Subject: Floating gas sampler for aeration tanks

Hello,

We survey the energy use and emissions of wastewater plants. Today two people drag a floating hood across each aeration tank on ropes, which is slow and risky. We need an autonomous surface water drone: a self-propelled floating hood that collects the gas rising from the tank and analyses it on board. It should follow programmed points or be steered by radio.

It must collect from at least 1.2 m² of surface, at up to 10 m³/h of gas per m², and measure gas flow, O2, CO2, CH4 and N2O. It must also measure dissolved oxygen and water temperature at any depth to 6 m; we change the depth only between runs. Our gas bags and calibration lines use 4 mm tube.

The tanks are open and unclassified, with foam, rags, rain, summer days of 35 °C, boils 150 mm high and surface currents up to 0.8 m/s. Electronics must be sealed to IP67. We need 2 hours under way and 8 hours of measuring per charge. One dead motor must not strand it, and one leak must not sink it. It will touch concrete walls. We want an emergency stop on board and another by radio, neither relying on the autopilot.

Afloat, it may measure 3.8 m across at most, at any setting. For the van, no packed piece may exceed 1.7 m by 1.7 m. The whole may weigh 110 kg. Nobody should lift more than 25 kg, and two people set it up. The plant's davit hook needs a clear eye of at least 60 mm.

We expect to take five a year. This is a mid-priced instrument: cost matters, but not ahead of reliable readings. The builder is a special-machinery firm with metalworking, plastics, textile and electronics capacity, and the usual subcontractors for castings, mouldings and coatings.

Regards,
Field Measurement Group

## Design

**What the tank asks for**

I take 85 kg as the working mass. Group allowances add up to about 98 kg, so I check flotation against both.

For drag I take 0.35 m² of wetted front and a coefficient of 1.2. At 0.8 m/s this gives 0.5 × 1,000 × 0.35 × 1.2 × 0.8² = 134 N.

**Design decisions**

1. **A central hood with floats around it.** The hood is 1,364 mm in diameter and covers 1.46 m². Two hulls 1.7 m long could carry the craft, but one leak would take away a whole side's support. Six separate floats, 240 mm in diameter and 840 mm long, hold about 36 L each. Any five give 181 L.

2. **A frame that folds.** The floats span about 2 m, so a rigid frame cannot meet the 1.7 m packing limit. Four long and two short arms therefore hinge on a welded frame of 35 × 1.5 mm square tube. With hood, floats, cases and poles off and the extensions in, it packs to about 1.50 × 1.32 m. The hood comes off whole, 1.43 m over its brackets.

3. **Stainless 304 for frame and arms.** The arms are 30 × 1.5 mm square tube.
   - The weakest section is at the lock sleeve, with a modulus of about 0.89 cm³ after the holes.
   - Full thrust from one corner bends it by 170 N × 0.435 m × sin 65° = 67 N m, or 75 MPa; sideways bending brings this to about 100 MPa.
   - Standing on its thrusters at 98 kg, each corner takes 98 × 9.81 / 4 = 240 N. On the outer duct's front edge, 0.66 m beyond the lock, this is 158 N m, or about 180 MPa.
   - 304 yields at about 210 MPa. Welded 6061 of the same section would yield first.

4. **Hinges that do not bend their pins.** Each arm lies between two 5 mm plates, closed to a channel by a web. The lock sleeve is 34.8 mm long in a 35 mm gap, so the plates take vertical bending. Pivot and lock stand 94 mm apart. With the extension fully out, thrust puts about 450 N on the 8 mm lock pin, which is in double shear.

5. **Eight thrusters, two at each corner.** Each propeller gives an estimated 85 N at 1,200 rpm.
   - I allow a loss of about a third in a 0.8 m/s current. Two thrusters then give 109 N, too little.
   - Four singles would do until one failed; balancing the sides would leave 109 N again.
   - With pairs, one corner can stop and the balanced remainder still gives about 218 N.
   - Left- and right-hand propellers cancel torque within each pair.

6. **Thrusters inboard of their poles.** A pair centred on its pole would put a duct against an angled wall up to about 100 mm before any bumper or float. Set inboard, the thruster noses stay about 60 mm behind the bumpers when the craft meets a wall head-on. The price is a twist of 170 N × 0.145 m = 25 N m on the pole, held by clamp friction.

7. **Flooded direct drive.** The propeller needs 1.0 N m, which is the motor's rating; its peak is 1.6 N m. A gearbox would need a sealed housing. Here the coated stator runs wet, and a 316 shaft turns in two water-lubricated polymer bushes, so there is no shaft seal to wear. The 170 mm propeller has 3 mm of radial clearance in its duct. A guard covers the outlet; the inlet is open. A hand can reach the blades through it, and between the guard's five spokes, so both ends need grilles that keep fingers out; the thrust these cost must be measured. The model below has none of the changes I ask for yet: grilles, both stops, the stand and the larger packs must be in it before release.

8. **Adjustable poles.** Poles and extensions are 25 × 2.5 mm tube. At the clamp the pole sees 170 N × 0.42 m = 72 N m, or 79 MPa. The milled 6061 clamp grips pole and extension at right angles. The extensions lock at 70 mm steps.

9. **A cloth hood on a steel frame.** A 3 mm glass-fibre shell would weigh about 13 kg and need a mould. Tarpaulin over two rolled rings comes to an estimated 9 kg. The skirt reaches about 180 mm under water. Six drilled rods let it go up to 80 mm lower, in 16 mm steps, while the riser stays in its O-ring.

10. **Gas flow in a 63 mm drain pipe.** The 59 mm bore carries 14.6 m³/h at 1.5 m/s, inside the probe's 2 m/s range. The probe stands 6.6 bores after the elbow, so it needs calibrating in place. A 4 mm line takes the sample through a condensate trap and four silica gel cartridges to the sensors.

11. **Oxygen depth set by hand.** Depth changes only between runs, so a winch would add weight and a wet drive for nothing. A jaw clamps the 20 m cable. A 720 g sinker draws it through a low guide ring, to keep it under the thrusters.

12. **Two sealed cases on slides.** One holds the gas line, the other power and control; the first draws out astern, the second ahead. Gaskets close the wall openings. They are squeezed from 3 to 2 mm, with metal spacers taking the screw load. Speed controllers sit on an aluminium plate with outside heat sinks. Plate and walls shed 55 W at about 3.7 W/K, a mean rise of 15 K.

13. **One battery per corner.** Four 11.1 V, 44 Ah packs hold 1,954 Wh. A separate 14.8 V, 20 Ah pack feeds the instruments and relay coils. The stop button breaks the coil feed directly. The radio's stop command drops the relays through the IO board, but the radio is wired to the autopilot, so the command passes through that first. It needs a receiver of its own, with a relay contact in series with the button.

**Making five a year**

- **Frame, arms, brackets:** sawn tube and laser-cut 304, TIG welded in a jig. Hinge holes are drilled through both plates after welding, so they line up.
- **Ducts, propellers, motor bases, noses:** sintered PA12. Forty of each a year, or fewer, do not repay moulds. Both bearing seats are reamed in one pass.
- **Clamps, manifolds, sensor block:** milled 6061.
- **Chassis, case flanges, yoke legs:** laser-cut 5052, folded where needed, anodised.
- **Floats:** rubberised fabric, with taped seams and gored ends.
- **Hood:** tarpaulin, its roof warmed and drawn over a plywood former.
- **Bought:** cases, motors, batteries, pumps, valves, sensors, plungers, pipe fittings and connectors.

**From bench to water**

1. Build and leak-test the cases; build and wire the poles with their thrusters.
2. Weld the frame, bolt in the arms and pin them open.
3. Pin the hood to its rods, then pull up and lock its chains.
4. Pin on the floats, clip the pins and inflate to 0.24 bar.
5. Fit the cable guide, pipe, extensions, poles and yoke.
6. Slide in the cases and connect them. Plug sizes and key positions separate the circuits. Thruster cables run along the arms in reopenable ties, with slack for adjustment.
7. Align the thrusters against a cord and tighten the clamps.

For service, one deck plug and four thumb screws free the deck over the batteries. They charge in place with the lid open.

**Check against the brief**

| Target | Verdict |
|---|---|
| 1.2 m² collected | Met: 1.46 m² |
| 10 m³/h per m² | Met by range: 1.5 of 2 m/s; calibration to be tested |
| Gases, oxygen, temperature | Met: a sensor for each |
| Programmed points, radio steering | Autopilot, RTK receiver and radio fitted; to be tested afloat |
| Depth to 6 m | Met at rest: 17 m of cable travel; the probe trails under way |
| 4 mm tube | Met |
| 150 mm boils | To be tested; 180 mm of skirt against a 75 mm trough |
| 0.8 m/s current | To be tested; bubbles will reduce thrust |
| 2 h under way | To be tested: at the estimated 800 W mean, 1,954 / 800 = 2.4 h to empty packs, but just under 2 h with a fifth kept in reserve; shorter at full thrust. The packs must grow to 50 Ah: 4 × 11.1 × 50 × 0.8 / 800 = 2.2 h. Their foam nest is full, so they must keep their size; the supplier has to confirm this |
| 8 h measuring | To be tested: at an estimated 30 W, 296 / 30 = 9.9 h to an empty pack, but 7.9 h with a fifth kept in reserve. The pack must grow to 24 Ah in the same size: 14.8 × 24 × 0.8 / 30 = 9.5 h, which leaves some for the stop's own receiver |
| One dead motor | Met by layout |
| One leak | Afloat on five floats; heel and hood seal to be tested |
| Wall contact | Bumpers lead head-on; angled impacts to be tested |
| IP67, 35 °C | To be tested with openings cut and in full sun |
| Two stops, neither relying on the autopilot | Button met; radio stop missed, as its command passes through the autopilot |
| 3.8 m across | Met: 3.17 m over the bumpers with extensions fully out; 3.43 m if the poles are also turned outward |
| 1.7 m packed | Met: 1.50 m at most |
| 110 kg | Estimated 85 to 98 kg, and 2 kg more with the larger packs; to be weighed |
| 25 kg lift | Control case about 22 kg, or 24 kg with the larger packs, which can go in last if it proves too heavy; frame about 37 kg between two; to be weighed |
| 60 mm eye | Met: 68 mm; yoke to be proof-loaded |
| Five a year | Met: no moulds needed |
| Mid-priced | Not costed |

**Trade-offs I accept, and two that must change**

- Rags can enter the open duct inlets, and may clog the grilles.
- There is no sideways thrust; the craft must turn into a current.
- The craft has no feet. It stands on printed ducts, so it must be set down gently, on level ground, with the extensions not drawn out. Should a duct break, it could crush a foot, so it needs a stand under the long arms that keeps the ducts off the ground; the arms' stress on it must be worked out.
- The stop button sits on the control case's port end, about 0.7 m in from the float's outer edge, and is awkward to reach. Nobody should lean out over the tank to strike it, so it must move to the outer end of the port short arm, facing up so that no wall strikes it, on a sealed cable that unplugs at the case.
- A failed instrument battery drops every drive relay, and the craft must then be fetched.

design.py (build123d, millimetres) builds the pieces and their assembly, and ends with product, the parts list, where each made piece names the folder of its shop programs. Its other words: bodies: what moves as one, the first standing still; joins: how the copies of a body hold; joints: a tree, each at 0 in the pose drawn; stops: copies that meet at the end of a range; cables: drawn only; order: each copy with the way it comes from, and how far; show: about six seconds of the product at work; digs: goes into the ground; yearly: how many are made in a year; spec: the ratings, loads, sizes and flows of such a product; drives: what moves each axis; balances: it walks, flies, swims or balances. Part 1 of 5:

FILE: design.py
"""A self-propelled floating hood that samples the off-gas of wastewater aeration tanks."""

import math
from collections import defaultdict

from build123d import *


# ---------------------------------------------------------------- sizes
CLEAR = {4: 4.5, 5: 5.5, 6: 6.6, 8: 8.5}     # clearance holes, by thread

# Central frame: welded stainless square tube
ARM_Z = 530                                  # height of the tubes' centres
RAIL, WALL, TUBE_R = 35, 1.5, 3
RAIL_X, END_Y, CROSS_Y = 250, 380, 140
RAIL_LENGTH, CROSS_LENGTH = 2 * END_Y + RAIL, 2 * RAIL_X - RAIL
FRAME_TOP, FRAME_BOTTOM = ARM_Z + RAIL / 2, ARM_Z - RAIL / 2
DRAIN_D = 5
SHEET = 3                                    # brackets and yoke legs
CENTRE_PLATE, CENTRE_T = (320, 2 * CROSS_Y + 10), 6

# Arm hinges
HINGE_X, HINGE_Y, HINGE_PLATE = 294, 416, 5
ARM_ANGLE = 65
FOLD_SHORT, FOLD_IN, FOLD_OUT = 80, 100, 130  # all arms fold clockwise
LOCK_AT, LOCK_GRIP = 94, RAIL + 2 * HINGE_PLATE
LOCK_PIN_LENGTH = LOCK_GRIP + 9
LOCK_PULL, LOCK_BALL, LOCK_BALL_AT, LOCK_BALL_STROKE = LOCK_PIN_LENGTH + 2, 3, LOCK_GRIP + 1.5, 1.3
POST_D, POST_AT, OVERSWING = 10, 76, 0.5     # an arm meets the web, or folded its post, just past the lock
PLATE_REACH, PLATE_RIM, PLATE_THROAT = LOCK_AT + 13, 13, 24  # round the lock holes, and in front of the pivot
HINGE_WEB, HINGE_WEB_LEAN, HINGE_WEB_RIM = 112, 6, 5  # it leans away from the arm, so that the arm's tail swings past it
TAB, TAB_XS, TAB_PLAY = 16, (-92, -20), 0.4  # the web's tabs, from its outer end
PIVOT_HOLE, SLEEVE_D, SLEEVE_BORE, WASHER, HINGE_PLAY = 8.3, 14, 8.2, 1.6, 0.2
SLEEVE_LENGTH, LOCK_SLEEVE_LENGTH, LOCK_SLEEVE_LEAD = RAIL - HINGE_PLAY - 2 * WASHER, RAIL - HINGE_PLAY, 1  # both sleeves fill the gap between the plates
PIVOT_LENGTH, PIVOT_THREAD = 65, 22          # ISO 4014, M8: the arm turns on the plain shank
SLEEVE_SEAT, SLEEVE_LEAD = SLEEVE_D + 0.1, 0.4
PLUNGER_THREAD, PLUNGER_PIN, PLUNGER_HOLE, PLUNGER_STROKE = 10, 7, 9, 7  # M10 x 1
PLUNGER_BOSS_T = 4

# Arms and extensions
ARM, ARM_TAIL, LONG_ARM, SHORT_ARM = 30, 18, 607, 648
ROUND, ROUND_WALL = 25, 2.5                  # extensions, poles and thruster stubs
BUSH_LENGTH, BUSH_FLANGE = 100, 4
FOLLOWER, FOLLOWER_T, SHOE_FLOOR, SHOE_PLAY, SEAM_RELIEF = 22, 15, 3, 0.6, (10, 1)
EXTENSION_PITCH, EXTENSION_STEPS = 70, (-1, 0, 1, 2)
EXTENSION_TAIL = LONG_ARM - BUSH_LENGTH - EXTENSION_PITCH * EXTENSION_STEPS[-1]
EXTENSION_LOCK, LOCK_CLEARANCE = LONG_ARM - 70, PLUNGER_PIN + 0.5  # the arm's wall backs the pin
BALL_AT, BALL_D = 914, 54
EXTENSION_LENGTH = BALL_AT - EXTENSION_TAIL
POLE_AT, POLE_OFFSET, POLE_TOP = 733, 30, 665
CAP_D, CAP_DEPTH, CAP_RISE = 34, 14, 36
TRUNK_D, LEAD_D, PROBE_CABLE_D = 11, 8, 5     # 6 x 2 mm2 to each pole, 3 x 2 mm2 to each motor

# Floats and their brackets
FLOAT_D, FLOAT_LENGTH, FLOAT_END_R, FLOAT_Z = 240, 840, 80, 335
FABRIC, FLOAT_LAP, FLOAT_GLUE = 1, 25, 0.05
PLY = FABRIC + FLOAT_GLUE
DARTS, DART_GAP, DART_FROM, NOSE_HOLE = 12, 0.4, 32, 20  # the darts start so far up the shoulder
TAPE_WIDTH, END_PATCH_D, END_PATCH_EDGE = 50, 150, 20  # the end patch begins so far up the shoulder
FLOAT_ON_LONG, FLOAT_ON_SHORT = 356, 567
EYE_R, EYE_ANGLE, EYE_Y, EYE_LUG, PATCH_D = 138, 21, 50, 14, 80
EYE_X, EYE_Z = EYE_R * math.sin(math.radians(EYE_ANGLE)), EYE_R * math.cos(math.radians(EYE_ANGLE))
VALVE_HOLE, VALVE_Y, VALVE_ANGLE = 30, 240, -55
SPACER_D, SPACER_LENGTH, SPACER_X, SPACER_THREAD = 14, 56, 21, 12
SPACER_Z = ARM_Z - ARM / 2 - SPACER_D / 2
FLOAT_TUBE, FLOAT_TUBE_WALL, FLOAT_TUBE_LENGTH = 12, 1.8, 70
PIN_D, PIN_LONG, PIN_SHORT, PIN_R = 8, 155, 60, 12
PIN_LEAD, PIN_GRIP = 2, 0.1                  # the rubber eyelets keep a pin from rattling by this grip
CLIP_WIRE, CLIP_HOLE, CLIP_AT, CLIP_GRIP = 2, 2.3, 11, 0.2  # an R-clip locks each pin, so far from its tip
CLIP_TIP, CLIP_BACK, CLIP_EYE, CLIP_SPREAD = -12, 38, 10, 4  # its ends from the pin's axis, and the degrees that its leg springs

# Hood
HOOD_R, HOOD_TOP_Z, HOOD_HEM_Z, HOOD_PEAK_Z = 682, 428, 130, 490
RING_D, RING_WALL, ROOF_LAP, ROOF_HOLE_R, ROOF_LAND_R = 16, 1, 22, 45, 95
RING_R = HOOD_R - FABRIC - RING_D / 2
LOWER_RING_Z = HOOD_HEM_Z + 20
UPRIGHT_WIDTH, UPRIGHT_STEM, UPRIGHT_T = 70, 18, 5
HEM_STRAPS, STRAP_WIDTH, STRAP_T, HEM_STRAP_HEIGHT = 12, 25, 1.5, 85
SEAM_WIDTH, SEAM_T, ROOF_SEAM_R = 25, 0.6, 620  # the tapes that run round skirt and roof
ROD, ROD_R, ROD_LENGTH = 20, 700, 232
ROD_TIP, ROD_TIP_END, ROD_TIP_SPIGOT = 15, 6, 8
OMEGA_HEIGHT, OMEGA_FOOT, OMEGA_SCREW_Y, OMEGA_PLAY = 40, 35, 27, 2
FLANGE_D, FLANGE_T, FLANGE_HUB, FLANGE_HUB_HEIGHT = 180, 14, 84, 32
FLANGE_SCREW_R, FLANGE_SCREWS, CHAIN_X, CHAIN_STUD = 72, 6, 72, 12
LINK_PITCH, LINK_WIRE, LINK_WIDTH = 16, 3, 11  # short link chain, DIN 766
HOOD_STEPS = 5                               # the hood can be pinned this many links lower
ROD_HOLES = [376 - k * LINK_PITCH for k in range(HOOD_STEPS + 1)]
LOCK_TRAVEL, LOCK_SCREWS = 22, (108, 140)
COIL_AT, COIL_R = (-265, -290), 132
PROBE_AT, PROBE_DROP, PROBE_NOSE = (-714, -75, 330), 17000, (25, 150, 175)  # the oxygen probe hangs between hood and float; its nose's thread, start and end
HANGER_T, JAW_SCREW, JAW_HEEL, JAW_GAP, JAW_TOP = 5, 14, 30, 1, 6.5  # from the cable's centre
GUIDE_RING, GUIDE_WIRE, GUIDE_Z = 50, 5, 30  # the probe's cable leaves through this ring, as low as the ground allows
GUIDE_AT, GUIDE_TOP, GUIDE_SCREWS = -GUIDE_RING / 2 - GUIDE_WIRE - ROD / 2, ARM / 2, (5, -30)  # from the cable's centre and the arm's

# Collection pipe: PVC drain pipe, DN 63
PIPE_D, PIPE_WALL, PIPE_Z, SOCKET_D, SOCKET_DEPTH = 63, 2, 670, 69, 36
TEE_X, TEE_UP, TEE_DOWN, TEE_BRANCH = -787, 82, 93, 80
ELBOW_R = 44
PIPE_START, PIPE_END = TEE_X + TEE_BRANCH - SOCKET_DEPTH, -ELBOW_R
RISER_FOOT, RISER_LEAD = HOOD_PEAK_Z - HOOD_STEPS * LINK_PITCH, (1, 3)  # it stays in its seal at every height of the hood
COLLAR_FOOT, COLLAR_TOP = HOOD_PEAK_Z + FLANGE_HUB_HEIGHT + 5, PIPE_Z - ELBOW_R - SOCKET_DEPTH
COLLAR_D, COLLAR_RIM, COLLAR_SCREW_R = 72, 104, 44
SADDLE_XS, SADDLE_LENGTH, SADDLE_BOSS, TAP_D = (-432, -344), 66, 58, 12
SADDLE_BOLTS = [(x, z) for x in (-20, 20) for z in (-51, 51)]
SUPPORT_X, BAND_D = -620, 71

# Lifting yoke
YOKE_PIVOT_Z, YOKE_LEAN, LEG_LENGTH, LEG_HALF = 893, 23, 350, 277
LEG_WEB, LEG_FLANGE, LEG_BEND_R, LEG_SETBACK = 23, 15, 4, 30
WINDOW_HALF, WINDOW_TOP, WINDOW_BOTTOM, WINDOW_R = 238, 76, 290, 35
EYE_PLATE_T, EYE_PLATE_HALF = 12, LEG_HALF - SHEET / 2
LIFT_EYE_D, LIFT_EYE_UP, PEAK_R, SHOULDER_UP, EYE_PLATE_DOWN = 68, 25, 55, 28, 22
FOOT_Y = LEG_LENGTH * math.sin(math.radians(YOKE_LEAN))
FOOT_Z = YOKE_PIVOT_Z - LEG_LENGTH * math.cos(math.radians(YOKE_LEAN))
LUG_T = 8

# Cases and their slides
CASE_L, CASE_W, CASE_BASE, CASE_LID, CASE_WALL = 470, 330, 128, 48, 4
CASE_FLOOR, CASE_CORNER, CASE_DRAFT, LID_DRAFT = (442, 302), 32, 2, 2.5
CASE_Y, CASE_Z, LATCH_X = 320, 578, 157
LID_HINGE, LATCH_HINGE, HANDLE_HINGE = (0, 172, CASE_BASE), (0, -169, CASE_BASE + 30), (0, -168, 90)
SLIDE, SLIDE_X, SLIDE_FROM, SLIDE_TO = 25, 190, 125, 425
RUNNER_LENGTH, RUNNER_BODY, RUNNER_TONGUE, RUNNER_SCREW, RUNNER_LOCK = 240, 22, 22, 60, 106
RUNNER_FIXING, RUNNER_NOSE, RUNNER_RAMP, RUNNER_SETBACK, SLIDE_STOP_D = 96, (12, 6), 3, 6, 6
RUNNER_PLAY, RUNNER_HOLE, RUNNER_SEAL = 1, 9, (12, 1.5)  # the seat of an O-ring 8 x 2 round each floor screw
RUNNER_X, RUNNER_Y = SLIDE_X - SHEET - RUNNER_PLAY - RUNNER_TONGUE - RUNNER_BODY / 2, CASE_Y - SLIDE_TO + RUNNER_LENGTH / 2
RUNNER_HEIGHT = CASE_Z - FRAME_TOP - SHEET
FLOOR_SCREWS, RUNNER_SCREWS = ([(x, RUNNER_Y + y) for x in (-RUNNER_X, RUNNER_X) for y in (-along, along)] for along in (RUNNER_SCREW, RUNNER_FIXING))
PANEL, PANEL_T, PANEL_Z, PANEL_OPENING = (222, 88), 4, 64, (184, 60)
GASKET_T, GASKET_SQUEEZED, BACKING_T, LIMITER_D = 3, 2, 2, 7
PANEL_SCREWS = [(u, v) for u in (-102, 102) for v in (-24, 24)] + [(u, v) for u in (-36, 36) for v in (-37, 37)]
CONNECTORS = {"Thruster": (20, 1.5), "Oxygen": (18, 1.5), "Air speed": (16, 1.5), "Link": (12, 1)}  # thread and pitch: no plug fits another kind's socket
SAMPLING_SOCKETS = {"Air speed": (-65, 19), "Oxygen": (-65, -19), "Link": (72, 19)}
SAMPLING_PORTS = {"sample": (35, 19), "air": (35, -19), "exhaust": (-15, 19), "drain": (-15, -19), "bag": (72, -19)}
CONTROL_SOCKETS = {1: (10, -19), 2: (10, 19), 3: (48, 19), 4: (48, -19), "Link": (80, 0)}
STOP_AT, STOP_THREAD, STOP_BACK, STOP_STROKE = (-58, 0), 22, 32, 4  # M22 x 1, on the control flange
COWL_AT, COWL, COWL_BASE, COWL_REACH = (-84, 56), 70, 6, 32  # on the control case's other end: y and z
VENT_THREAD, VENT_BACK = 40, 11              # M40 x 1.5, behind the cowl
COOLER, COOLER_Z, COOLER_OPENING, COOLER_PITCH = (356, 96), 68, (312, 68), 84  # a metal plate in the control case's back
COOLER_SCREWS = [(k * COOLER_PITCH, v) for k in range(-2, 3) for v in (-41, 41)]
SINK, SINK_BASE, SINK_FINS, SINK_FIN_T = (75, 50, 50), 5, 8, 1.5
SINK_SPOTS = [((k + 0.5) * COOLER_PITCH, 22) for k in range(-2, 2)]  # between the screws, and high enough to pass through the yoke's window

# Thrusters, in pairs under the poles; z runs forward from the guard
DUCT_R, DUCT_BORE_R, DUCT_LENGTH, GUARD_SPOKES = 95, 88, 120, 5
POD_R, POD_LENGTH, STUB_AT, STUB_SEAT, STUB_BOLT, STUB_HOLE = 30, 225, 84, 36, 52, 5.2
BASE_FROM, BASE_TO, BASE_ARMS, BASE_ARM_AT = 62, 112, (45, 135, 225, 315), 96
BEARING_FROM, BEARING_TO, BEARING_TUBE_D, BUSH_D = 30, 80, 15.7, 10
SHAFT_D, SHAFT_END_D, ROTOR_FACE, SHAFT_SHOULDER, SHAFT_TO = 7.95, 5.97, 22, 28.8, 92
SHAFT_FROM, SHAFT_THREAD = ROTOR_FACE + 0.3, 13  # the end screw's washer draws the rotor against the shoulder
STATOR_D, STATOR_FROM, STATOR_TO, ROTOR_D = 42, 35, 59, 52
PROP_R, PROP_PITCH, PROP_AT, PROP_BLADES, PROP_SCREW_R = 85, 110, 39, 3, 14
BLADE = ((22, 40, 6), (45, 52, 5), (68, 54, 3.6), (86, 34, 2.2))  # radius, chord, thickness
THRUSTER_Z, FORK_Z, FORK_X, POLE_SEAT = DUCT_R, 240, (-24, 273), ROUND + 0.2
PAIR_XS = (35, 255)                          # inboard of the pole, so that bumpers and floats meet a wall first
POLE_FOOT = FORK_Z - RAIL / 2
STUB_LENGTH, POLE_LENGTH = POLE_FOOT - THRUSTER_Z - STUB_SEAT, POLE_TOP - POLE_FOOT
NOSE_SOCKET_AT, NOSE_SOCKET_Y, NOSE_SOCKET_THREAD, MOTOR_PLUG_TOP = 146, POD_R + 2, 14, 76  # M14 x 1, on top of the nose

# Inside both cases, in the case's own frame
CHASSIS_WIDTH, CHASSIS_R, CHASSIS_T, CHASSIS_SPACER = 278, 24, 4, 5
SAMPLING_CHASSIS_X, CONTROL_CHASSIS_X = (-166, 200), (-209, 190)
CHASSIS_Z = CASE_WALL + CHASSIS_SPACER + CHASSIS_T
PILLAR_D, PILLAR_LENGTH = 10, 104
BOARD, BOARD_R, BOARD_T, BOARD_RISE, STANDOFF_D = (120, 80), 3, 1.6, 6, 4.2
BOARD_HOLES = [(x, y) for x in (-55, 55) for y in (-35, 35)]
BOARD_PLUGS = {"supply": (-52, 16), **{k + 1: (-40 + 16 * k, -31) for k in range(6)}, "bus": (38, 31), "analogue": (-14, 31), "serial": (14, 31)}
FOOT_T = 3                                   # mounting feet of the bought units

# Sampling case: the gas line
DRYER_AT, CARTRIDGE_XS = (-55, -108), (-93, -31, 31, 93)
CARTRIDGE_D, CARTRIDGE_WALL, CARTRIDGE_LENGTH, CARTRIDGE_LEAD = 60, 3, 91.4, (0.6, 2)
CARTRIDGE_SEAT, CARTRIDGE_SEAT_DEPTH = 55.4, 10  # bored, over the widest bore of stock tube
CAP_RIM, CAP_SPIGOT, CAP_NOTCH, NIPPLE_D, NIPPLE_LENGTH = 6, 9, 2, 10, 7
MANIFOLD_LENGTH, MANIFOLD_Y, MANIFOLD_HEIGHT, GALLERY_D, GALLERY_Z = 210, (-11, 34), 22, 9, 9
DRYER_PILLARS = [(-62, 27), (62, 27)]
TRAP_AT, TRAP_HEIGHT, TRAP_FOOT, TRAP_PORT_D, TRAP_PORT_LENGTH, TRAP_PORTS = (-92, -5), 80, 21, 10, 9, (8, 55)
BLOCK_AT, BLOCK = (92, -26), (40, 96, 34)
BLOCK_POCKETS, POCKET_DEPTH, BLOCK_GALLERY_Z = ((-26, 25), (6, 20), (31, 12)), 27, 12  # place and sensor diameter
BLOCK_SCREWS = [(-14, 38), (14, 38), (-15, -43), (15, -43)]
SAMPLING_BOARD_AT, GUARD, GUARD_AT = (-62, 96), (250, 84, 78), (0, 96)

# Control case: the packs stand in a foam nest under a lift-off deck; the power parts stand behind them, the speed controllers on the cooling plate
PACK, INSTRUMENT_PACK, PACK_Y, PAD_T = (70, 202, 93), (46, 202, 93), -40, 5
PACK_XS, INSTRUMENT_PACK_X = (-152, -76, 0, 76), 140  # 6 of foam between packs, to swell into
PACKS = [*((x, PACK[0]) for x in PACK_XS), (INSTRUMENT_PACK_X, INSTRUMENT_PACK[0])]
PACK_SOCKET, PACK_SOCKET_AT, PACK_PLUG_HEIGHT = (22, 11, 6), (-6, PACK[1] / 2 - 12), 14
PLUG_GRIP = 0.06
NEST_X, NEST_Y, NEST_T, NEST_LAYERS = (-195, 171), (-146, 66), 10, 3  # it fills the room between the case's front and the power panel
POWER_X, POWER_HEIGHT, POWER_T, POWER_ROW_Y = (-185, 185), 50, 2, 108
ESC, ESC_PITCH = (30, 62, 10), 38
DECK_X, DECK_Y, DECK_Z = (-209, 185), (-131, 29), CHASSIS_Z + PILLAR_LENGTH + CHASSIS_T
DECK_PILLARS = [(x, y) for x in (-202, 178) for y in (-112, 19)]
DECK_PAD, DECK_PAD_YS = (350, 20, 8), (-96, 0)  # soft strips, squeezed a quarter onto the packs
CONTROL_BOARD_AT, AUTOPILOT_AT, RECEIVER_AT, RADIO_AT = (-125, -21), (-20, -86), (70, -96), (-120, -98)

# Bought units that stand on two screws: half the distance between these, and where each copy stands
FEET = {"Solenoid valve": 18, "Shut-off valve": 18, "Drain pump": 27, "Sample pump": 32, "Flow controller": 46, "N2O sensor": 68, "CH4 sensor": 68, "Signal converter": 32,
        "Fuse holder": 26, "Branch fuses": 26, "Cut-off relay": 22, "Main switch": 22, "DC converter": 34, "Deck socket": 34}
SAMPLING_UNITS = [("Solenoid valve", -128, 25), ("Shut-off valve", -56, 25), ("Shut-off valve", -56, -35), ("Solenoid valve", -128, -35),
                  ("Drain pump", -12, -35), ("Sample pump", 22, 14), ("Flow controller", 50, -12), ("N2O sensor", 130, -52), ("CH4 sensor", 182, -52), ("Signal converter", 62, 96)]
CONTROL_UNITS = [*((name, x + aside, POWER_ROW_Y) for x in PACK_XS for name, aside in (("Fuse holder", -20), ("Cut-off relay", 7), ("Branch fuses", 35))),
                 ("Fuse holder", 134, POWER_ROW_Y), ("Main switch", 165, POWER_ROW_Y)]
DECK_UNITS = [("DC converter", 120, -16), ("Deck socket", 50, -16)]

ADD, CUT = Mode.ADD, Mode.SUBTRACT
X, Y, Z = Vector(1, 0, 0), Vector(0, 1, 0), Vector(0, 0, 1)


# ---------------------------------------------------------------- features
def polar(r, degrees):
    return Vector(r * math.cos(math.radians(degrees)), r * math.sin(math.radians(degrees)))


def about(size, middle=0):
    return middle - size / 2, middle + size / 2


def block(x, y, z, r=0, mode=ADD):
    """A block between the limits x, y and z, its upright edges rounded by r."""
    with BuildSketch(Plane.XY.offset(z[0])) as plan:
        with Locations((sum(x) / 2, sum(y) / 2)):
            RectangleRounded(x[1] - x[0], y[1] - y[0], r) if r else Rectangle(x[1] - x[0], y[1] - y[0])
    extrude(plan.sketch, z[1] - z[0], mode=mode)


def boss(d, start, way, length, mode=ADD):
    with Locations(Plane(start, z_dir=way)):
        Cylinder(d / 2, length, align=(Align.CENTER, Align.CENTER, Align.MIN), mode=mode)


def bore(d, start, way, length):
    boss(d, start, way, length, CUT)


def drilled(d, start, way, depth):
    """A blind hole that ends in the drill's point."""
    turned([(0, 0), (d / 2, 0), (d / 2, depth), (0, depth + 0.3 * d)], CUT, Plane(start, z_dir=way))


def tapped(d, core, start, way, thread, depth):
    bore(d, start, way, thread)
    drilled(core, start, way, depth)


def hexagon(flats, z0, z1, mode=ADD):
    with BuildSketch(Plane.XY.offset(z0)) as plan:
        RegularPolygon(flats / 2, 6, major_radius=False)
    extrude(plan.sketch, z1 - z0, mode=mode)


def outline(points, plane=Plane.XY):
    """A closed sketch through points; a third number is that corner's radius."""
    with BuildSketch() as shape:
        with BuildLine():
            Polyline([tuple(p)[:2] for p in points], close=True)
        make_face()
        for p in points:
            if isinstance(p, tuple) and len(p) == 3:
                fillet(shape.vertices().sort_by_distance(p[:2])[0], p[2])
    return plane * shape.sketch


def turned(profile, mode=ADD, plane=Plane.XY):
    """A profile of (radius, height), revolved about the plane's z."""
    revolve(plane * outline(profile, Plane.XZ), Axis(plane.origin, plane.z_dir), mode=mode)


def prism(points, plane, length, mode=ADD):
    extrude(outline(points, plane), length, dir=plane.z_dir, mode=mode)


def square_tube(size, x0, x1):
    with BuildSketch(Plane.YZ.offset(x0)) as section:
        RectangleRounded(size, size, TUBE_R)
        RectangleRounded(size - 2 * WALL, size - 2 * WALL, TUBE_R - WALL, mode=CUT)
    extrude(section.sketch, x1 - x0)


def round_tube(d, wall, length):
    boss(d, (0, 0, 0), Z, length)
    bore(d - 2 * wall, (0, 0, 0), Z, length)


def strip(path, t, r, plane, width):
    """Bent sheet whose mid-line turns square corners at the points of path; r is the inside radius."""
    with BuildSketch() as section:
        with BuildLine():
            FilletPolyline(path, radius=r + t / 2)
        trace(line_width=t)
    extrude(plane * section.sketch, width / 2, both=True)


def holes(d, spots, z0=0, z1=SHEET):
    with BuildSketch(Plane.XY.offset(z0)) as plan:
        with Locations([tuple(spot)[:2] for spot in spots]):
            Circle(d / 2)
    extrude(plan.sketch, z1 - z0, mode=CUT)


def slot(at, length, width, angle=0, z0=0, z1=SHEET):
    with BuildSketch(Plane.XY.offset(z0)) as plan:
        with Locations(at):
            SlotOverall(length, width, rotation=angle)
    extrude(plan.sketch, z1 - z0, mode=CUT)


def thread(d, pitch, start, end, male=False):
    return {"male": male, "d": d, "pitch": pitch, "from": list(start), "to": list(end)}


# ---------------------------------------------------------------- central frame
def on_arm(angle, along, aside):
    """A place from the pivot, along an arm that points at angle and to its left."""
    return polar(along, angle) + polar(aside, angle + 90)


def post_spot(folded):
    return on_arm(folded, POST_AT, -(ARM + POST_D) / 2)


def lock_holes(angle, fold):
    """The pivot, and the lock pin's holes for the open and the folded arm."""
    return [(0, 0), polar(LOCK_AT, angle), polar(LOCK_AT, angle + OVERSWING - fold)]


WEB_END = Rot(0, 0, OVERSWING) * Pos(PLATE_REACH, ARM / 2) * Rot(0, 0, -HINGE_WEB_LEAN)  # where the open arm meets the web


def make_long_rail():
    with BuildPart() as p:
        square_tube(RAIL, *about(RAIL_LENGTH))
        bore(DRAIN_D, (CROSS_Y / 2 + RAIL, 0, 0), -Z, RAIL)
        bore(DRAIN_D, (-CROSS_Y / 2 - RAIL, 0, 0), -Z, RAIL)
    return p.part


def make_cross_rail():
    with BuildPart() as p:
        square_tube(RAIL, *about(CROSS_LENGTH))
        bore(DRAIN_D, (0, 0, 0), -Z, RAIL)
    return p.part


def hinge_plate(angle, fold, seat):
    """Drawn about the pivot of an arm that points at angle: a tongue for the open lock and the web, a lobe for the folded lock, and a seat on the rails."""
    web, folded, edge = Rot(0, 0, angle) * WEB_END, angle - fold, HINGE_PLATE + HINGE_WEB_RIM
    on_web = lambda x, y: (web * Pos(x, y)).position
    corners = [(on_web(-HINGE_WEB, edge), 30), (on_web(2, edge), 4), (on_arm(angle, PLATE_REACH, -PLATE_RIM), 12), (polar(PLATE_THROAT, angle - fold / 2), 20),
               (on_arm(folded, PLATE_REACH, PLATE_RIM), 12), (on_arm(folded, PLATE_REACH, -PLATE_RIM), 12), (post_spot(folded) + polar(POST_D + 2, folded - 90), 10)]
    with BuildPart() as p:
        prism([*((at.X, at.Y, r) for at, r in corners), *seat], Plane.XY, HINGE_PLATE)
        holes(PIVOT_HOLE, lock_holes(angle, fold), 0, HINGE_PLATE)
        holes(POST_D + TAB_PLAY, [post_spot(folded)], 0, HINGE_PLATE)
        with BuildSketch() as slots:
            with Locations([web * Pos(x, HINGE_PLATE / 2) for x in TAB_XS]):
                Rectangle(TAB + TAB_PLAY, HINGE_PLATE + TAB_PLAY)
        extrude(slots.sketch, HINGE_PLATE, mode=CUT)
    return p.part


def make_corner_plate():
    """For the two long arms that fold outward."""
    return hinge_plate(ARM_ANGLE, FOLD_OUT, [(-52, -78, 4), (-52, -44, 8), (-88, -44, 4), (-88, -21, 4)])


def make_inward_plate():
    """For the two long arms that fold inward, across the frame's end."""
    return hinge_plate(180 - ARM_ANGLE, FOLD_IN, [(80, -44, 4), (52, -44, 8), (52, -78, 4), (28, -78, 4)])


def make_middle_plate():
    return hinge_plate(0, FOLD_SHORT, [(-30, -56, 10), (-52, -56, 4), (-52, 56, 4), (-28, 56, 6)])


def make_hinge_web():
    """It closes the two plates to a channel, and carries the shear between lock and pivot. Its tabs are plug-welded, its edges fillet-welded.
    100 N m on an arm stress web and plates to 90 MPa. An arm bears 75 N m afloat, and 160 while the craft stands on its ducts"""
    with BuildPart() as p:
        block((-HINGE_WEB, 0), about(RAIL), (0, HINGE_PLATE))
        for x in TAB_XS:
            block(about(TAB, x), about(LOCK_GRIP - 2), (0, HINGE_PLATE))
    return p.part


def make_stop_post():
    with BuildPart() as p:
        boss(POST_D, (0, 0, 0), Z, LOCK_GRIP)
    return p.part


def make_yoke_lug():
    with BuildPart() as p:
        prism([(-15, ARM_Z - 8 - FOOT_Z, 3), (15, ARM_Z - 8 - FOOT_Z, 3), (15, 15, 12), (-15, 15, 12)], Plane.XY, LUG_T)
        holes(8, [(0, 0)], 0, LUG_T)
    return p.part


SLIDE_LENGTH = SLIDE_TO - SLIDE_FROM
SLIDE_LOCK = SLIDE_LENGTH / 2 - RUNNER_LENGTH / 2 + RUNNER_LOCK
SLIDE_STOP, SLIDE_MIDDLE = RUNNER_LENGTH - SLIDE_LENGTH / 2 + SLIDE_STOP_D / 2, (SLIDE + SHEET) / 2


def make_case_slide():
    """A stock channel with its back at z = 0 and its lower flange toward +y; either end may be the front."""
    with BuildPart() as p:
        block(about(SLIDE_LENGTH), about(SLIDE), (0, SLIDE))
        block(about(SLIDE_LENGTH), about(SLIDE - 2 * SHEET), (SHEET, SLIDE), mode=CUT)
        for end in (-1, 1):
            bore(PLUNGER_THREAD, (end * SLIDE_LOCK, 0, SLIDE_MIDDLE), Y, SLIDE)
            bore(SLIDE_STOP_D + 0.2, (end * SLIDE_STOP, -SLIDE / 2, SLIDE_MIDDLE), Y, SLIDE)
    return p.part


def make_slide_stop():
    """It stands across the channel, where the runner's nose is flat"""
    with BuildPart() as p:
        boss(SLIDE_STOP_D, (0, 0, 0), Z, SLIDE)
    return p.part


COLLAR_SCREWS = [polar(COLLAR_SCREW_R, a) for a in (0, 120, 240)]
KNOB_HOLES = [(side * x, 0) for side in (-1, 1) for x in LOCK_SCREWS]


def make_centre_plate():
    """An H, whose legs lie on the two inner cross rails."""
    length, width = CENTRE_PLATE
    with BuildPart() as p:
        block(about(length), about(width), (0, CENTRE_T), 6)
        for side in (-1, 1):
            block(about(length - 80), about(width, side * (width + COLLAR_RIM + 6) / 2), (0, CENTRE_T), 15, CUT)
        holes(COLLAR_D + 0.6, [(0, 0)], 0, CENTRE_T)
        holes(4, COLLAR_SCREWS, 0, CENTRE_T)
        holes(LINK_WIDTH + 5, [(-CHAIN_X, 0), (CHAIN_X, 0)], 0, CENTRE_T)
        holes(6, KNOB_HOLES, 0, CENTRE_T)
    return p.part


def make_chain_lock():
    """Its fork slides in round one link, under the next."""
    with BuildPart() as p:
        prism([(-10, -15, 3), (LOCK_SCREWS[1] - CHAIN_X + 10, -15, 5), (LOCK_SCREWS[1] - CHAIN_X + 10, 15, 5), (-10, 15, 3), (-10, 4), (-6, 1.8), (7, 1.8, 1.5), (7, -1.8, 1.5), (-6, -1.8), (-10, -4)], Plane.XY, SHEET)
        first, last = (x - CHAIN_X for x in LOCK_SCREWS)
        for x in (first, last):
            slot((x - LOCK_TRAVEL / 2, 0), LOCK_TRAVEL + CLEAR[6], CLEAR[6])
    return p.part


# ---------------------------------------------------------------- arms
def arm_tube(length):
    square_tube(ARM, -ARM_TAIL, length)
    holes(SLEEVE_SEAT, [(0, 0), (LOCK_AT, 0)], -ARM, ARM)


def make_long_arm():
    with BuildPart() as p:
        arm_tube(LONG_ARM)
        bore(LOCK_CLEARANCE, (EXTENSION_LOCK, -ARM, 0), Y, 2 * ARM)
    return p.part


def make_short_arm():
    with BuildPart() as p:
        arm_tube(SHORT_ARM)
    return p.part


def sleeve(length, lead):
    r, R = SLEEVE_BORE / 2, SLEEVE_D / 2
    with BuildPart() as p:
        turned([(r, 0), (R - lead, 0), (R, lead), (R, length - lead), (R - lead, length), (r, length)])
    return p.part


def make_hinge_sleeve():
    return sleeve(SLEEVE_LENGTH, SLEEVE_LEAD)


def make_lock_sleeve():
    """Its ends bear on the hinge plates, so that these take the arm's bending, not the pins."""
    return sleeve(LOCK_SLEEVE_LENGTH, LOCK_SLEEVE_LEAD)


def make_pivot_bolt():
    flats, high = HEADS["ISO4017"][8]
    with BuildPart() as p:
        turned([(0, -PIVOT_LENGTH), (3.2, -PIVOT_LENGTH), (4, 0.8 - PIVOT_LENGTH), (4, 0), (0, 0)])
        hexagon(flats, 0, high)
    return p.part


def make_lock_pin():
    """It passes both hinge plates and the arm's sleeve."""
    r = 7.95 / 2
    with BuildPart() as p:
        turned([(0, -LOCK_PIN_LENGTH), (r - 1, -LOCK_PIN_LENGTH), (r, 1 - LOCK_PIN_LENGTH), (r, 0), (7, 0), (7, 4), (5.5, 6), (5.5, 13), (10, 17), (10, 22, 2), (4, 22), (4, 24), (0, 24)])
        bore(LOCK_BALL + 0.1, (-LOCK_BALL_STROKE, 0, -LOCK_BALL_AT), X, 10)
    return p.part


def make_lock_ball():
    r = LOCK_BALL / 2
    with BuildPart() as p:
        boss(LOCK_BALL, (0, 0, -LOCK_BALL_AT), X, 5 - r)
        with Locations((5 - r, 0, -LOCK_BALL_AT)):
            Sphere(r)
    return p.part


def make_plunger_boss():
    with BuildPart() as p:
        block(about(30), about(20), (0, PLUNGER_BOSS_T), 4)
        holes(PLUNGER_THREAD, [(0, 0)], 0, PLUNGER_BOSS_T)
    return p.part


def make_hood_rod():
    """It hangs from its arm at x = 0."""
    with BuildPart() as p:
        square_tube(ROD, 0, ROD_LENGTH)
        for z in ROD_HOLES:
            bore(PLUNGER_HOLE, (ARM_Z - ARM / 2 - z, 0, -ROD), Z, 2 * ROD)
    return p.part


def make_rod_tip():
    """It leads the rod into its omega support from 7 aside"""
    inside = ROD - 2 * WALL - 0.3
    with BuildPart() as p:
        for z, size, r in ((0, ROD, TUBE_R), (ROD_TIP, ROD_TIP_END, 2)):
            with BuildSketch(Plane.XY.offset(z)):
                RectangleRounded(size, size, r)
        loft(ruled=True)
        block(about(inside), about(inside), (-ROD_TIP_SPIGOT, 0), 2)
        chamfer(p.edges().group_by(Axis.Z)[0], 0.8)
    return p.part


def make_cheek_spacer():
    with BuildPart() as p:
        boss(SPACER_D, (0, 0, 0), Z, SPACER_LENGTH)
        tapped(6, 5, (0, 0, 0), Z, SPACER_THREAD, SPACER_THREAD + 4)
        tapped(6, 5, (0, 0, SPACER_LENGTH), -Z, SPACER_THREAD, SPACER_THREAD + 4)
    return p.part


def make_float_cheek():
    """Drawn about the float's centre."""
    top = SPACER_Z - FLOAT_Z
    with BuildPart() as p:
        prism([(-EYE_X - 18, EYE_Z - 13, 8), (EYE_X + 18, EYE_Z - 13, 8), (SPACER_X + 9, top + 11, 8), (-SPACER_X - 9, top + 11, 8)], Plane.XY, SHEET)
        holes(FLOAT_D + 12, [(0, 0)])
        holes(FLOAT_TUBE + 0.3, [(-EYE_X, EYE_Z), (EYE_X, EYE_Z)])
        holes(CLEAR[6], [(-SPACER_X, top), (SPACER_X, top)])
        holes(12, [(-19, top - 22), (19, top - 22)])
    return p.part


def make_float_tube():
    with BuildPart() as p:
        round_tube(FLOAT_TUBE, FLOAT_TUBE_WALL, FLOAT_TUBE_LENGTH)
    return p.part


def make_float_pin():
    with BuildPart() as p:
        with BuildLine():
            FilletPolyline((0, 0, 0), (0, PIN_LONG, 0), (PIN_SHORT, PIN_LONG, 0), radius=PIN_R)
        with BuildSketch(Plane.XZ):
            Circle(PIN_D / 2)
        sweep()
        chamfer(p.faces().filter_by(GeomType.PLANE).edges(), PIN_LEAD)
        bore(CLIP_HOLE, (-PIN_D, CLIP_AT, 0), X, 2 * PIN_D)
    return p.part


CLIP_ROOT = (CLIP_BACK - CLIP_EYE / 2, CLIP_EYE)  # on top of the eye, where the sprung leg begins


def clip_wire(*corners):
    """A length of the R-clip's wire, from the root of its sprung leg."""
    with BuildPart() as p:
        with BuildLine(Plane.XZ) as wire:
            FilletPolyline(CLIP_ROOT, *corners, radius=2.5)
        with BuildSketch(Plane(wire.line @ 0, z_dir=X)):
            Circle(CLIP_WIRE / 2)
        sweep(path=wire.line)
    return p.part


def make_pin_clip():
    """The R-clip's eye, and its straight leg, which passes through the pin along x"""
    return clip_wire((CLIP_BACK, CLIP_EYE), (CLIP_BACK, 0), (CLIP_TIP, 0))


def make_clip_leg():
    """The R-clip's other leg: its hump springs over the pin"""
    hump, waist = (PIN_D + CLIP_WIRE) / 2 - CLIP_GRIP, CLIP_WIRE
    return clip_wire((CLIP_BACK - CLIP_EYE, CLIP_EYE), (7, waist), (2, hump), (-2, hump), (-7, waist), (CLIP_TIP, hump + 1))


def make_extension():
    with BuildPart() as p:
        round_tube(ROUND, ROUND_WALL, EXTENSION_LENGTH)
        for step in EXTENSION_STEPS:
            bore(PLUNGER_HOLE, (0, -ROUND, EXTENSION_LOCK - EXTENSION_TAIL - step * EXTENSION_PITCH), Y, ROUND)
    return p.part


def make_guide_bush():
    """Four fingers line the corners of the arm, and stop the follower"""
    with BuildPart() as p:
        block(about(ARM - 2 * WALL - 0.4), about(ARM - 2 * WALL - 0.4), (-BUSH_LENGTH, 0), 2)
        block(about(10), about(ARM), (-BUSH_LENGTH, 0), mode=CUT)
        block(about(ARM), about(10), (-BUSH_LENGTH, 0), mode=CUT)
        block(about(ARM), about(ARM), (0, BUSH_FLANGE), TUBE_R)
        bore(ROUND + 0.5, (0, 0, -BUSH_LENGTH), Z, BUSH_LENGTH + BUSH_FLANGE)
        turned([(0, BUSH_FLANGE - 1), (ROUND / 2, BUSH_FLANGE - 1), (ROUND / 2 + 1, BUSH_FLANGE), (0, BUSH_FLANGE)], CUT)
    return p.part


def make_follower():
    """Square in its shoe, it takes the thrusters' twist off the plunger"""
    with BuildPart() as p:
        block(about(FOLLOWER), about(FOLLOWER), (0, FOLLOWER_T), 2)
    return p.part


def make_follower_shoe():
    """It slides on its four corners, clear of the arm's weld bead, and is filed to a tight tube"""
    size, (wide, deep) = ARM - 2 * WALL - SHOE_PLAY, SEAM_RELIEF
    with BuildPart() as p:
        block(about(size), about(size), (-SHOE_FLOOR, FOLLOWER_T), 2.5)
        chamfer(p.edges().group_by(Axis.Z)[0], 1.5)
        with PolarLocations(size / 2, 4):
            Box(2 * deep, wide, 4 * FOLLOWER_T, mode=CUT)
        block(about(FOLLOWER + 0.2), about(FOLLOWER + 0.2), (0, FOLLOWER_T), 2, CUT)
    return p.part


def make_bumper():
    with BuildPart() as p:
        Sphere(BALL_D / 2)
        turned([(0, 0), (23, -8), (16, -32), (15.5, -42), (0, -42)])
        bore(ROUND - 0.9, (0, 0, 0), -Z, 50)
    return p.part


CLAMP_COLLAR = LONG_ARM + BUSH_FLANGE - EXTENSION_PITCH * EXTENSION_STEPS[0] - POLE_AT
CLAMP_SHOULDER, CLAMP_R, CLAMP_TOP, CLAMP_EYE, CLAMP_END = CLAMP_COLLAR + 24, 21, 13, 17, 32
CLAMP_FILLET = 8.5                           # of the neck that carries the thrust from the eye to the collar
CLAMP_EAR, CLAMP_EAR_YS, CLAMP_SLITS, CLAMP_SEAT, CLAMP_LEAD = 10, (-27, -12), (2, 4), ROUND + 0.1, 0.5
CLAMP_BOLT, CLAMP_SCREW_X = (CLAMP_COLLAR + 12, -19), 23


def clamp_plan():
    near, far = about(2 * CLAMP_EYE, POLE_OFFSET)
    return outline([(CLAMP_COLLAR, CLAMP_EAR_YS[0], 4), (CLAMP_COLLAR, CLAMP_R, 8), (-8, far, CLAMP_EYE), (CLAMP_END, far, 3), (CLAMP_END, near, 3),
                    (CLAMP_SHOULDER, near, CLAMP_FILLET), (CLAMP_SHOULDER, CLAMP_EAR_YS[0], 4)])


def make_pole_clamp():
    """A slit collar on the extension (x) and a slit eye on the pole (z); turned over, it serves the other side."""
    with BuildPart() as p:
        extrude(clamp_plan(), CLAMP_R, both=True)
        for side in (-1, 1):
            block((CLAMP_SHOULDER, CLAMP_END), about(4 * POLE_OFFSET), sorted((side * CLAMP_TOP, side * CLAMP_R)), mode=CUT)
            block((CLAMP_COLLAR, CLAMP_SHOULDER), CLAMP_EAR_YS, sorted((side * CLAMP_EAR, side * CLAMP_R)), mode=CUT)
        bore(ROUND, (CLAMP_COLLAR, 0, 0), X, CLAMP_SHOULDER + CLAMP_FILLET - CLAMP_COLLAR)
        holes(CLAMP_SEAT, [(0, POLE_OFFSET)], -CLAMP_TOP, CLAMP_TOP)
        for d, mouth, way in ((ROUND, (CLAMP_COLLAR, 0, 0), X), (CLAMP_SEAT, (0, POLE_OFFSET, CLAMP_TOP), -Z), (CLAMP_SEAT, (0, POLE_OFFSET, -CLAMP_TOP), Z)):
            turned([(0, 0), (d / 2 + CLAMP_LEAD, 0), (0, d / 2 + CLAMP_LEAD)], CUT, Plane(mouth, z_dir=way))
        block((CLAMP_COLLAR, CLAMP_SHOULDER), (CLAMP_EAR_YS[0], 0), about(CLAMP_SLITS[0]), mode=CUT)
        block((0, CLAMP_END), about(CLAMP_SLITS[1], POLE_OFFSET), about(2 * CLAMP_TOP), mode=CUT)
        holes(CLEAR[8], [CLAMP_BOLT], -CLAMP_EAR, CLAMP_EAR)
        bore(CLEAR[8], (CLAMP_SCREW_X, POLE_OFFSET, 0), Y, CLAMP_EYE)
        bore(8, (CLAMP_SCREW_X, POLE_OFFSET, 0), -Y, CLAMP_EYE)
    return p.part


POLE_COLLAR_D, POLE_COLLAR_T, POLE_COLLAR_SCREW = 48, 11, (18, 6)


def make_pole_collar():
    """It rests on the clamp, and keeps the depth while the pole is turned."""
    x, y = POLE_COLLAR_SCREW
    with BuildPart() as p:
        round_tube(POLE_COLLAR_D, (POLE_COLLAR_D - ROUND) / 2, POLE_COLLAR_T)
        block((0, POLE_COLLAR_D), about(1.6), (0, POLE_COLLAR_T), mode=CUT)
        bore(CLEAR[4], (x, 0, POLE_COLLAR_T / 2), Y, y)
        bore(7.6, (x, y, POLE_COLLAR_T / 2), Y, POLE_COLLAR_D / 2)
        bore(4, (x, 0, POLE_COLLAR_T / 2), -Y, POLE_COLLAR_D / 2)
    return p.part


def make_pole():
    with BuildPart() as p:
        round_tube(ROUND, ROUND_WALL, POLE_LENGTH)
    return p.part


CAP_BEND, INSERT_D = 3 * TRUNK_D, 5


def make_pole_cap():
    """The thruster cable turns out of it toward +x; a set screw in an insert holds it."""
    with BuildPart() as p:
        turned([(0, -CAP_DEPTH), (CAP_D / 2, -CAP_DEPTH, 1), (CAP_D / 2, CAP_RISE, CAP_D / 2 - 2), (0, CAP_RISE)])
        turned([(0, 0), (ROUND / 2 + 0.2, 0), (ROUND / 2 + 0.2, 1 - CAP_DEPTH), (ROUND / 2 + 1, -CAP_DEPTH), (0, -CAP_DEPTH)], CUT)
        with BuildSketch(Plane.XY.offset(-1)):
            Circle(TRUNK_D / 2 + 1)
        revolve(axis=Axis((CAP_BEND, 0, -1), Y), revolution_arc=100, mode=CUT)
        bore(INSERT_D, (0, 0, -CAP_DEPTH / 2), -X, CAP_D)
    return p.part


def make_fork_bar():
    """The pole passes through it at x = 0."""
    with BuildPart() as p:
        square_tube(RAIL, *FORK_X)
        holes(POLE_SEAT, [(0, 0)], -RAIL, RAIL)
        bore(DRAIN_D, (FORK_DRAIN, 0, 0), -Z, RAIL)
    return p.part


FORK_DRAIN, FORK_TIE_AT, FOOT_BUSH_BORE, FOOT_BUSH_LENGTH, SPLICE_LENGTH = 90, 145, 2 * LEAD_D + 0.5, 10, 50


def make_foot_bush():
    """It keeps the motor leads off the pole's edge"""
    r, seat = FOOT_BUSH_BORE / 2, ROUND / 2 - ROUND_WALL + 0.04
    with BuildPart() as p:
        turned([(r, -2, 1.5), (ROUND / 2, -2), (ROUND / 2, 0), (seat, 0), (seat, FOOT_BUSH_LENGTH - 1), (seat - 0.6, FOOT_BUSH_LENGTH), (r, FOOT_BUSH_LENGTH)])
    return p.part


def make_thruster_stub():
    with BuildPart() as p:
        round_tube(ROUND, ROUND_WALL, STUB_LENGTH)
        bore(STUB_HOLE, (0, -ROUND, STUB_BOLT - STUB_SEAT), Y, 2 * ROUND)
    return p.part


def tube_plug(size):
    inside = size - 2 * WALL
    with BuildPart() as p:
        block(about(size), about(size), (0, 4), TUBE_R)
        fillet(p.edges().group_by(Axis.Z)[-1], 2.5)
        block(about(inside), about(inside), (-10, 0), TUBE_R - WALL)
        block(about(inside - 4), about(inside - 4), (-10, 0), 1, CUT)
    return p.part


def make_rail_plug():
    return tube_plug(RAIL)


def make_arm_plug():
    return tube_plug(ARM)


def cable_tie(size, d):
    """Round a square tube, and a cable on its +y side."""
    h, far = size / 2, size / 2 + d + 1
    with BuildPart() as p:
        for grow, mode in ((1.2, ADD), (0, CUT)):
            top, nose = h + grow, 0.55 * d + grow / 2
            prism([(-top, -top, 3 + grow), (h + grow / 2, -top, 3 + grow), (far + grow, -nose, d / 2), (far + grow, nose, d / 2), (h + grow / 2, top, 3 + grow), (-top, top, 3 + grow)], Plane.YZ.offset(-2.4), 4.8, mode)
        block(about(7), about(7), (h, h + 6), 1)
        block(about(4.8), about(1.2), (h + 6, h + 14))
    return p.part


def make_cable_tie():
    return cable_tie(ARM, TRUNK_D)


def make_probe_tie():
    return cable_tie(ARM, PROBE_CABLE_D)


def make_fork_tie():
    return cable_tie(RAIL, LEAD_D)


def make_pole_tie():
    """Round a pole, and a cable on its -x side."""
    r, far = ROUND / 2, (ROUND + TRUNK_D + 1) / 2
    with BuildPart() as p:
        for grow, mode in ((1.2, ADD), (0, CUT)):
            big, small = r + grow, TRUNK_D / 2 + 0.3 + grow
            touch = 180 - math.degrees(math.acos((big - small) / far))
            with BuildSketch() as loop:
                with BuildLine():
                    pole = ThreePointArc(polar(big, -touch), (big, 0), polar(big, touch))
                    lead = ThreePointArc(polar(small, touch) - X * far, (-far - small, 0), polar(small, -touch) - X * far)
                    Line(pole @ 1, lead @ 0)
                    Line(lead @ 1, pole @ 0)
                make_face()
            extrude(loop.sketch, 2.4, both=True, mode=mode)
        block((r, r + 6), about(7), about(7), 1)
    return p.part


# ---------------------------------------------------------------- floats
FLOAT_R = FLOAT_D / 2
FLOAT_STRAIGHT = FLOAT_LENGTH - 2 * FLOAT_END_R


def make_float_skin():
    """One panel, rolled about y, its seam underneath."""
    with BuildPart() as p:
        boss(FLOAT_D, (0, -FLOAT_STRAIGHT / 2, 0), Y, FLOAT_STRAIGHT)
        bore(FLOAT_D - 2 * FABRIC, (0, -FLOAT_STRAIGHT / 2, 0), Y, FLOAT_STRAIGHT)
        bore(VALVE_HOLE, (0, VALVE_Y, 0), Z.rotate(Axis.Y, VALVE_ANGLE), FLOAT_D)
    return p.part

def tape(r, length):
    """A strip along z that lies on the outside of the radius r, about +x."""
    with BuildPart() as p:
        section = outline([(r, -length / 2), (r + FABRIC, -length / 2), (r + FABRIC, length / 2), (r, length / 2)], Plane.XZ.rotated((0, 0, -tape_angle(r) / 2)))
        revolve(section, Axis.Z, tape_angle(r))
    return p.part


def tape_angle(r):
    return math.degrees(TAPE_WIDTH / (r + FABRIC / 2))


# Radius and length of the tapes that bridge the butt seams
INNER_TAPE, OUTER_TAPE = (FLOAT_R - 2 * FABRIC - FLOAT_GLUE, FLOAT_STRAIGHT), (FLOAT_R + FLOAT_GLUE, FLOAT_STRAIGHT - 2 * FLOAT_LAP)


def make_inner_tape():
    return tape(*INNER_TAPE)


def make_outer_tape():
    return tape(*OUTER_TAPE)


def float_end_form(grow, lap=FLOAT_LAP, mode=ADD):
    """The room inside a float's end, grown by a thickness."""
    r, top = FLOAT_R + FLOAT_GLUE + grow, FLOAT_END_R - FABRIC + FLOAT_GLUE + grow
    turned([(0, -lap), (r, -lap), (r, top, top), (0, top)], mode)


def make_float_end():
    """A strip of the skin's cloth that laps over the skin, notched into gores that close in to the nose. The end patch is glued over the darts between them.
    In the sun, at 0.37 bar, the cloth carries 4.4 N/mm of the 60 that it bears."""
    with BuildPart() as p:
        float_end_form(FABRIC)
        float_end_form(0, mode=CUT)
        with Locations((0, 0, DART_FROM)), PolarLocations(0, DARTS):
            Box(FLOAT_D, DART_GAP, FLOAT_END_R, align=(Align.MIN, Align.CENTER, Align.MIN), mode=CUT)
        holes(NOSE_HOLE, [(0, 0)], 0, FLOAT_D)
    return p.part


def make_end_patch():
    """A cloth-reinforced cap, doubled round its D-ring. It closes the float's nose and reaches down the shoulder."""
    top = FLOAT_END_R - FABRIC + FLOAT_GLUE + PLY + 2 * SEAM_T
    with BuildPart() as p:
        float_end_form(PLY + 2 * SEAM_T)
        boss(END_PATCH_D, (0, 0, 0), Z, FLOAT_D, Mode.INTERSECT)
        float_end_form(PLY + SEAM_T)
        float_end_form(PLY, mode=CUT)
        block(about(2 * FLOAT_D), about(2 * FLOAT_D), (END_PATCH_EDGE, FLOAT_D), mode=Mode.INTERSECT)
        prism([(-18, top - 0.5), (18, top - 0.5), (5, top + 8, 5), (-5, top + 8, 5)], Plane.XZ.offset(-12), 24)
        with BuildLine(Plane.YZ) as ring:
            FilletPolyline((-18, top + 3), (18, top + 3), (18, top + 29), (-18, top + 29), radius=9, close=True)
        with BuildSketch(Plane(ring.line @ 0, z_dir=ring.line % 0)):
            Circle(2)
        sweep(path=ring.line)
    return p.part


def on_float(r0, r1):
    """Keeps what lies between two radii about the float's axis, which runs along y under the origin."""
    with BuildSketch(Plane.XZ) as ring:
        with Locations((0, -FLOAT_R)):
            Circle(r1)
            Circle(r0, mode=CUT)
    extrude(ring.sketch, 60, both=True, mode=Mode.INTERSECT)


def make_float_eyelet():
    eye = EYE_R - FLOAT_R
    with BuildPart() as p:
        boss(PATCH_D, (0, 0, -15), Z, 30)
        on_float(FLOAT_R, FLOAT_R + 2.5)
        prism([(-22, 0.2), (22, 0.2), (9, eye + 11, 9), (-9, eye + 11, 9)], Plane.XZ.offset(-EYE_LUG), 2 * EYE_LUG)
        bore(PIN_D - PIN_GRIP, (0, -EYE_LUG, eye), Y, 2 * EYE_LUG)
    return p.part


def make_float_valve():
    with BuildPart() as p:
        boss(56, (0, 0, -15), Z, 30)
        on_float(FLOAT_R, FLOAT_R + 3)
        turned([(0, -24), (12, -24), (VALVE_HOLE / 2 - 0.1, -18), (VALVE_HOLE / 2 - 0.1, 1), (19, 1), (19, 8, 2), (0, 8)])
        block(about(4), about(26), (8, 12), 1.5)
    return p.part


# ---------------------------------------------------------------- hood
ROOF_SHOULDER = RING_D / 2 + FABRIC
ROOF_SLOPE = math.degrees(math.atan2(HOOD_PEAK_Z - FABRIC - HOOD_TOP_Z - ROOF_SHOULDER, RING_R - ROOF_LAND_R))


def make_hood_ring():
    with BuildPart() as p:
        with BuildSketch(Plane.XZ):
            with Locations((RING_R, 0)):
                Circle(RING_D / 2)
                Circle(RING_D / 2 - RING_WALL, mode=CUT)
        revolve()
    return p.part


UPRIGHT_R = math.sqrt((HOOD_R - FABRIC) ** 2 - (UPRIGHT_WIDTH / 2) ** 2)
OMEGA_SCREWS = [(side * OMEGA_SCREW_Y, 0) for side in (-1, 1)]


def make_hood_upright():
    """Drawn about the omega support's middle; it stands between the rings."""
    touch = math.sqrt((RING_D / 2 - 0.02) ** 2 - (UPRIGHT_R - UPRIGHT_T - RING_R) ** 2)
    top, foot, half = HOOD_TOP_Z - touch - ROD_HOLES[0], LOWER_RING_Z + touch - ROD_HOLES[0], UPRIGHT_WIDTH / 2
    stem, pad = UPRIGHT_STEM / 2, OMEGA_HEIGHT / 2
    with BuildPart() as p:
        prism([(-stem, foot), (stem, foot), (stem, -pad - 12, 10), (half, -pad, 5), (half, pad, 5), (2 * stem, top), (-2 * stem, top), (-half, pad, 5), (-half, -pad, 5), (-stem, -pad - 12, 10)], Plane.XY, UPRIGHT_T)
        holes(5, OMEGA_SCREWS, 0, UPRIGHT_T)
        block(about(30), (6 - pad, top - 14), (0, UPRIGHT_T), 8, CUT)
    return p.part


def roof_form(grow, skirt=ROOF_LAP, hole=0, mode=ADD):
    """The room under the roof, about the height of the upper ring, grown by a thickness."""
    r, peak, slope = HOOD_R + grow, HOOD_PEAK_Z - FABRIC - HOOD_TOP_Z + grow, math.tan(math.radians(ROOF_SLOPE))
    land = ROOF_LAND_R + grow * math.tan(math.radians(ROOF_SLOPE / 2))
    turned([(hole, -skirt), (r, -skirt), (r, peak - slope * (r - land), ROOF_SHOULDER + grow), (land, peak), (hole, peak)], mode)


FLANGE_HOLES = [polar(FLANGE_SCREW_R, 30 + 360 * k / FLANGE_SCREWS) for k in range(FLANGE_SCREWS)]
ROOF_PEAK = HOOD_PEAK_Z - HOOD_TOP_Z


def make_hood_roof():
    with BuildPart() as p:
        roof_form(FABRIC, hole=ROOF_HOLE_R)
        roof_form(0, mode=CUT)
        holes(CLEAR[5], FLANGE_HOLES, 0, ROOF_PEAK + 1)
    return p.part
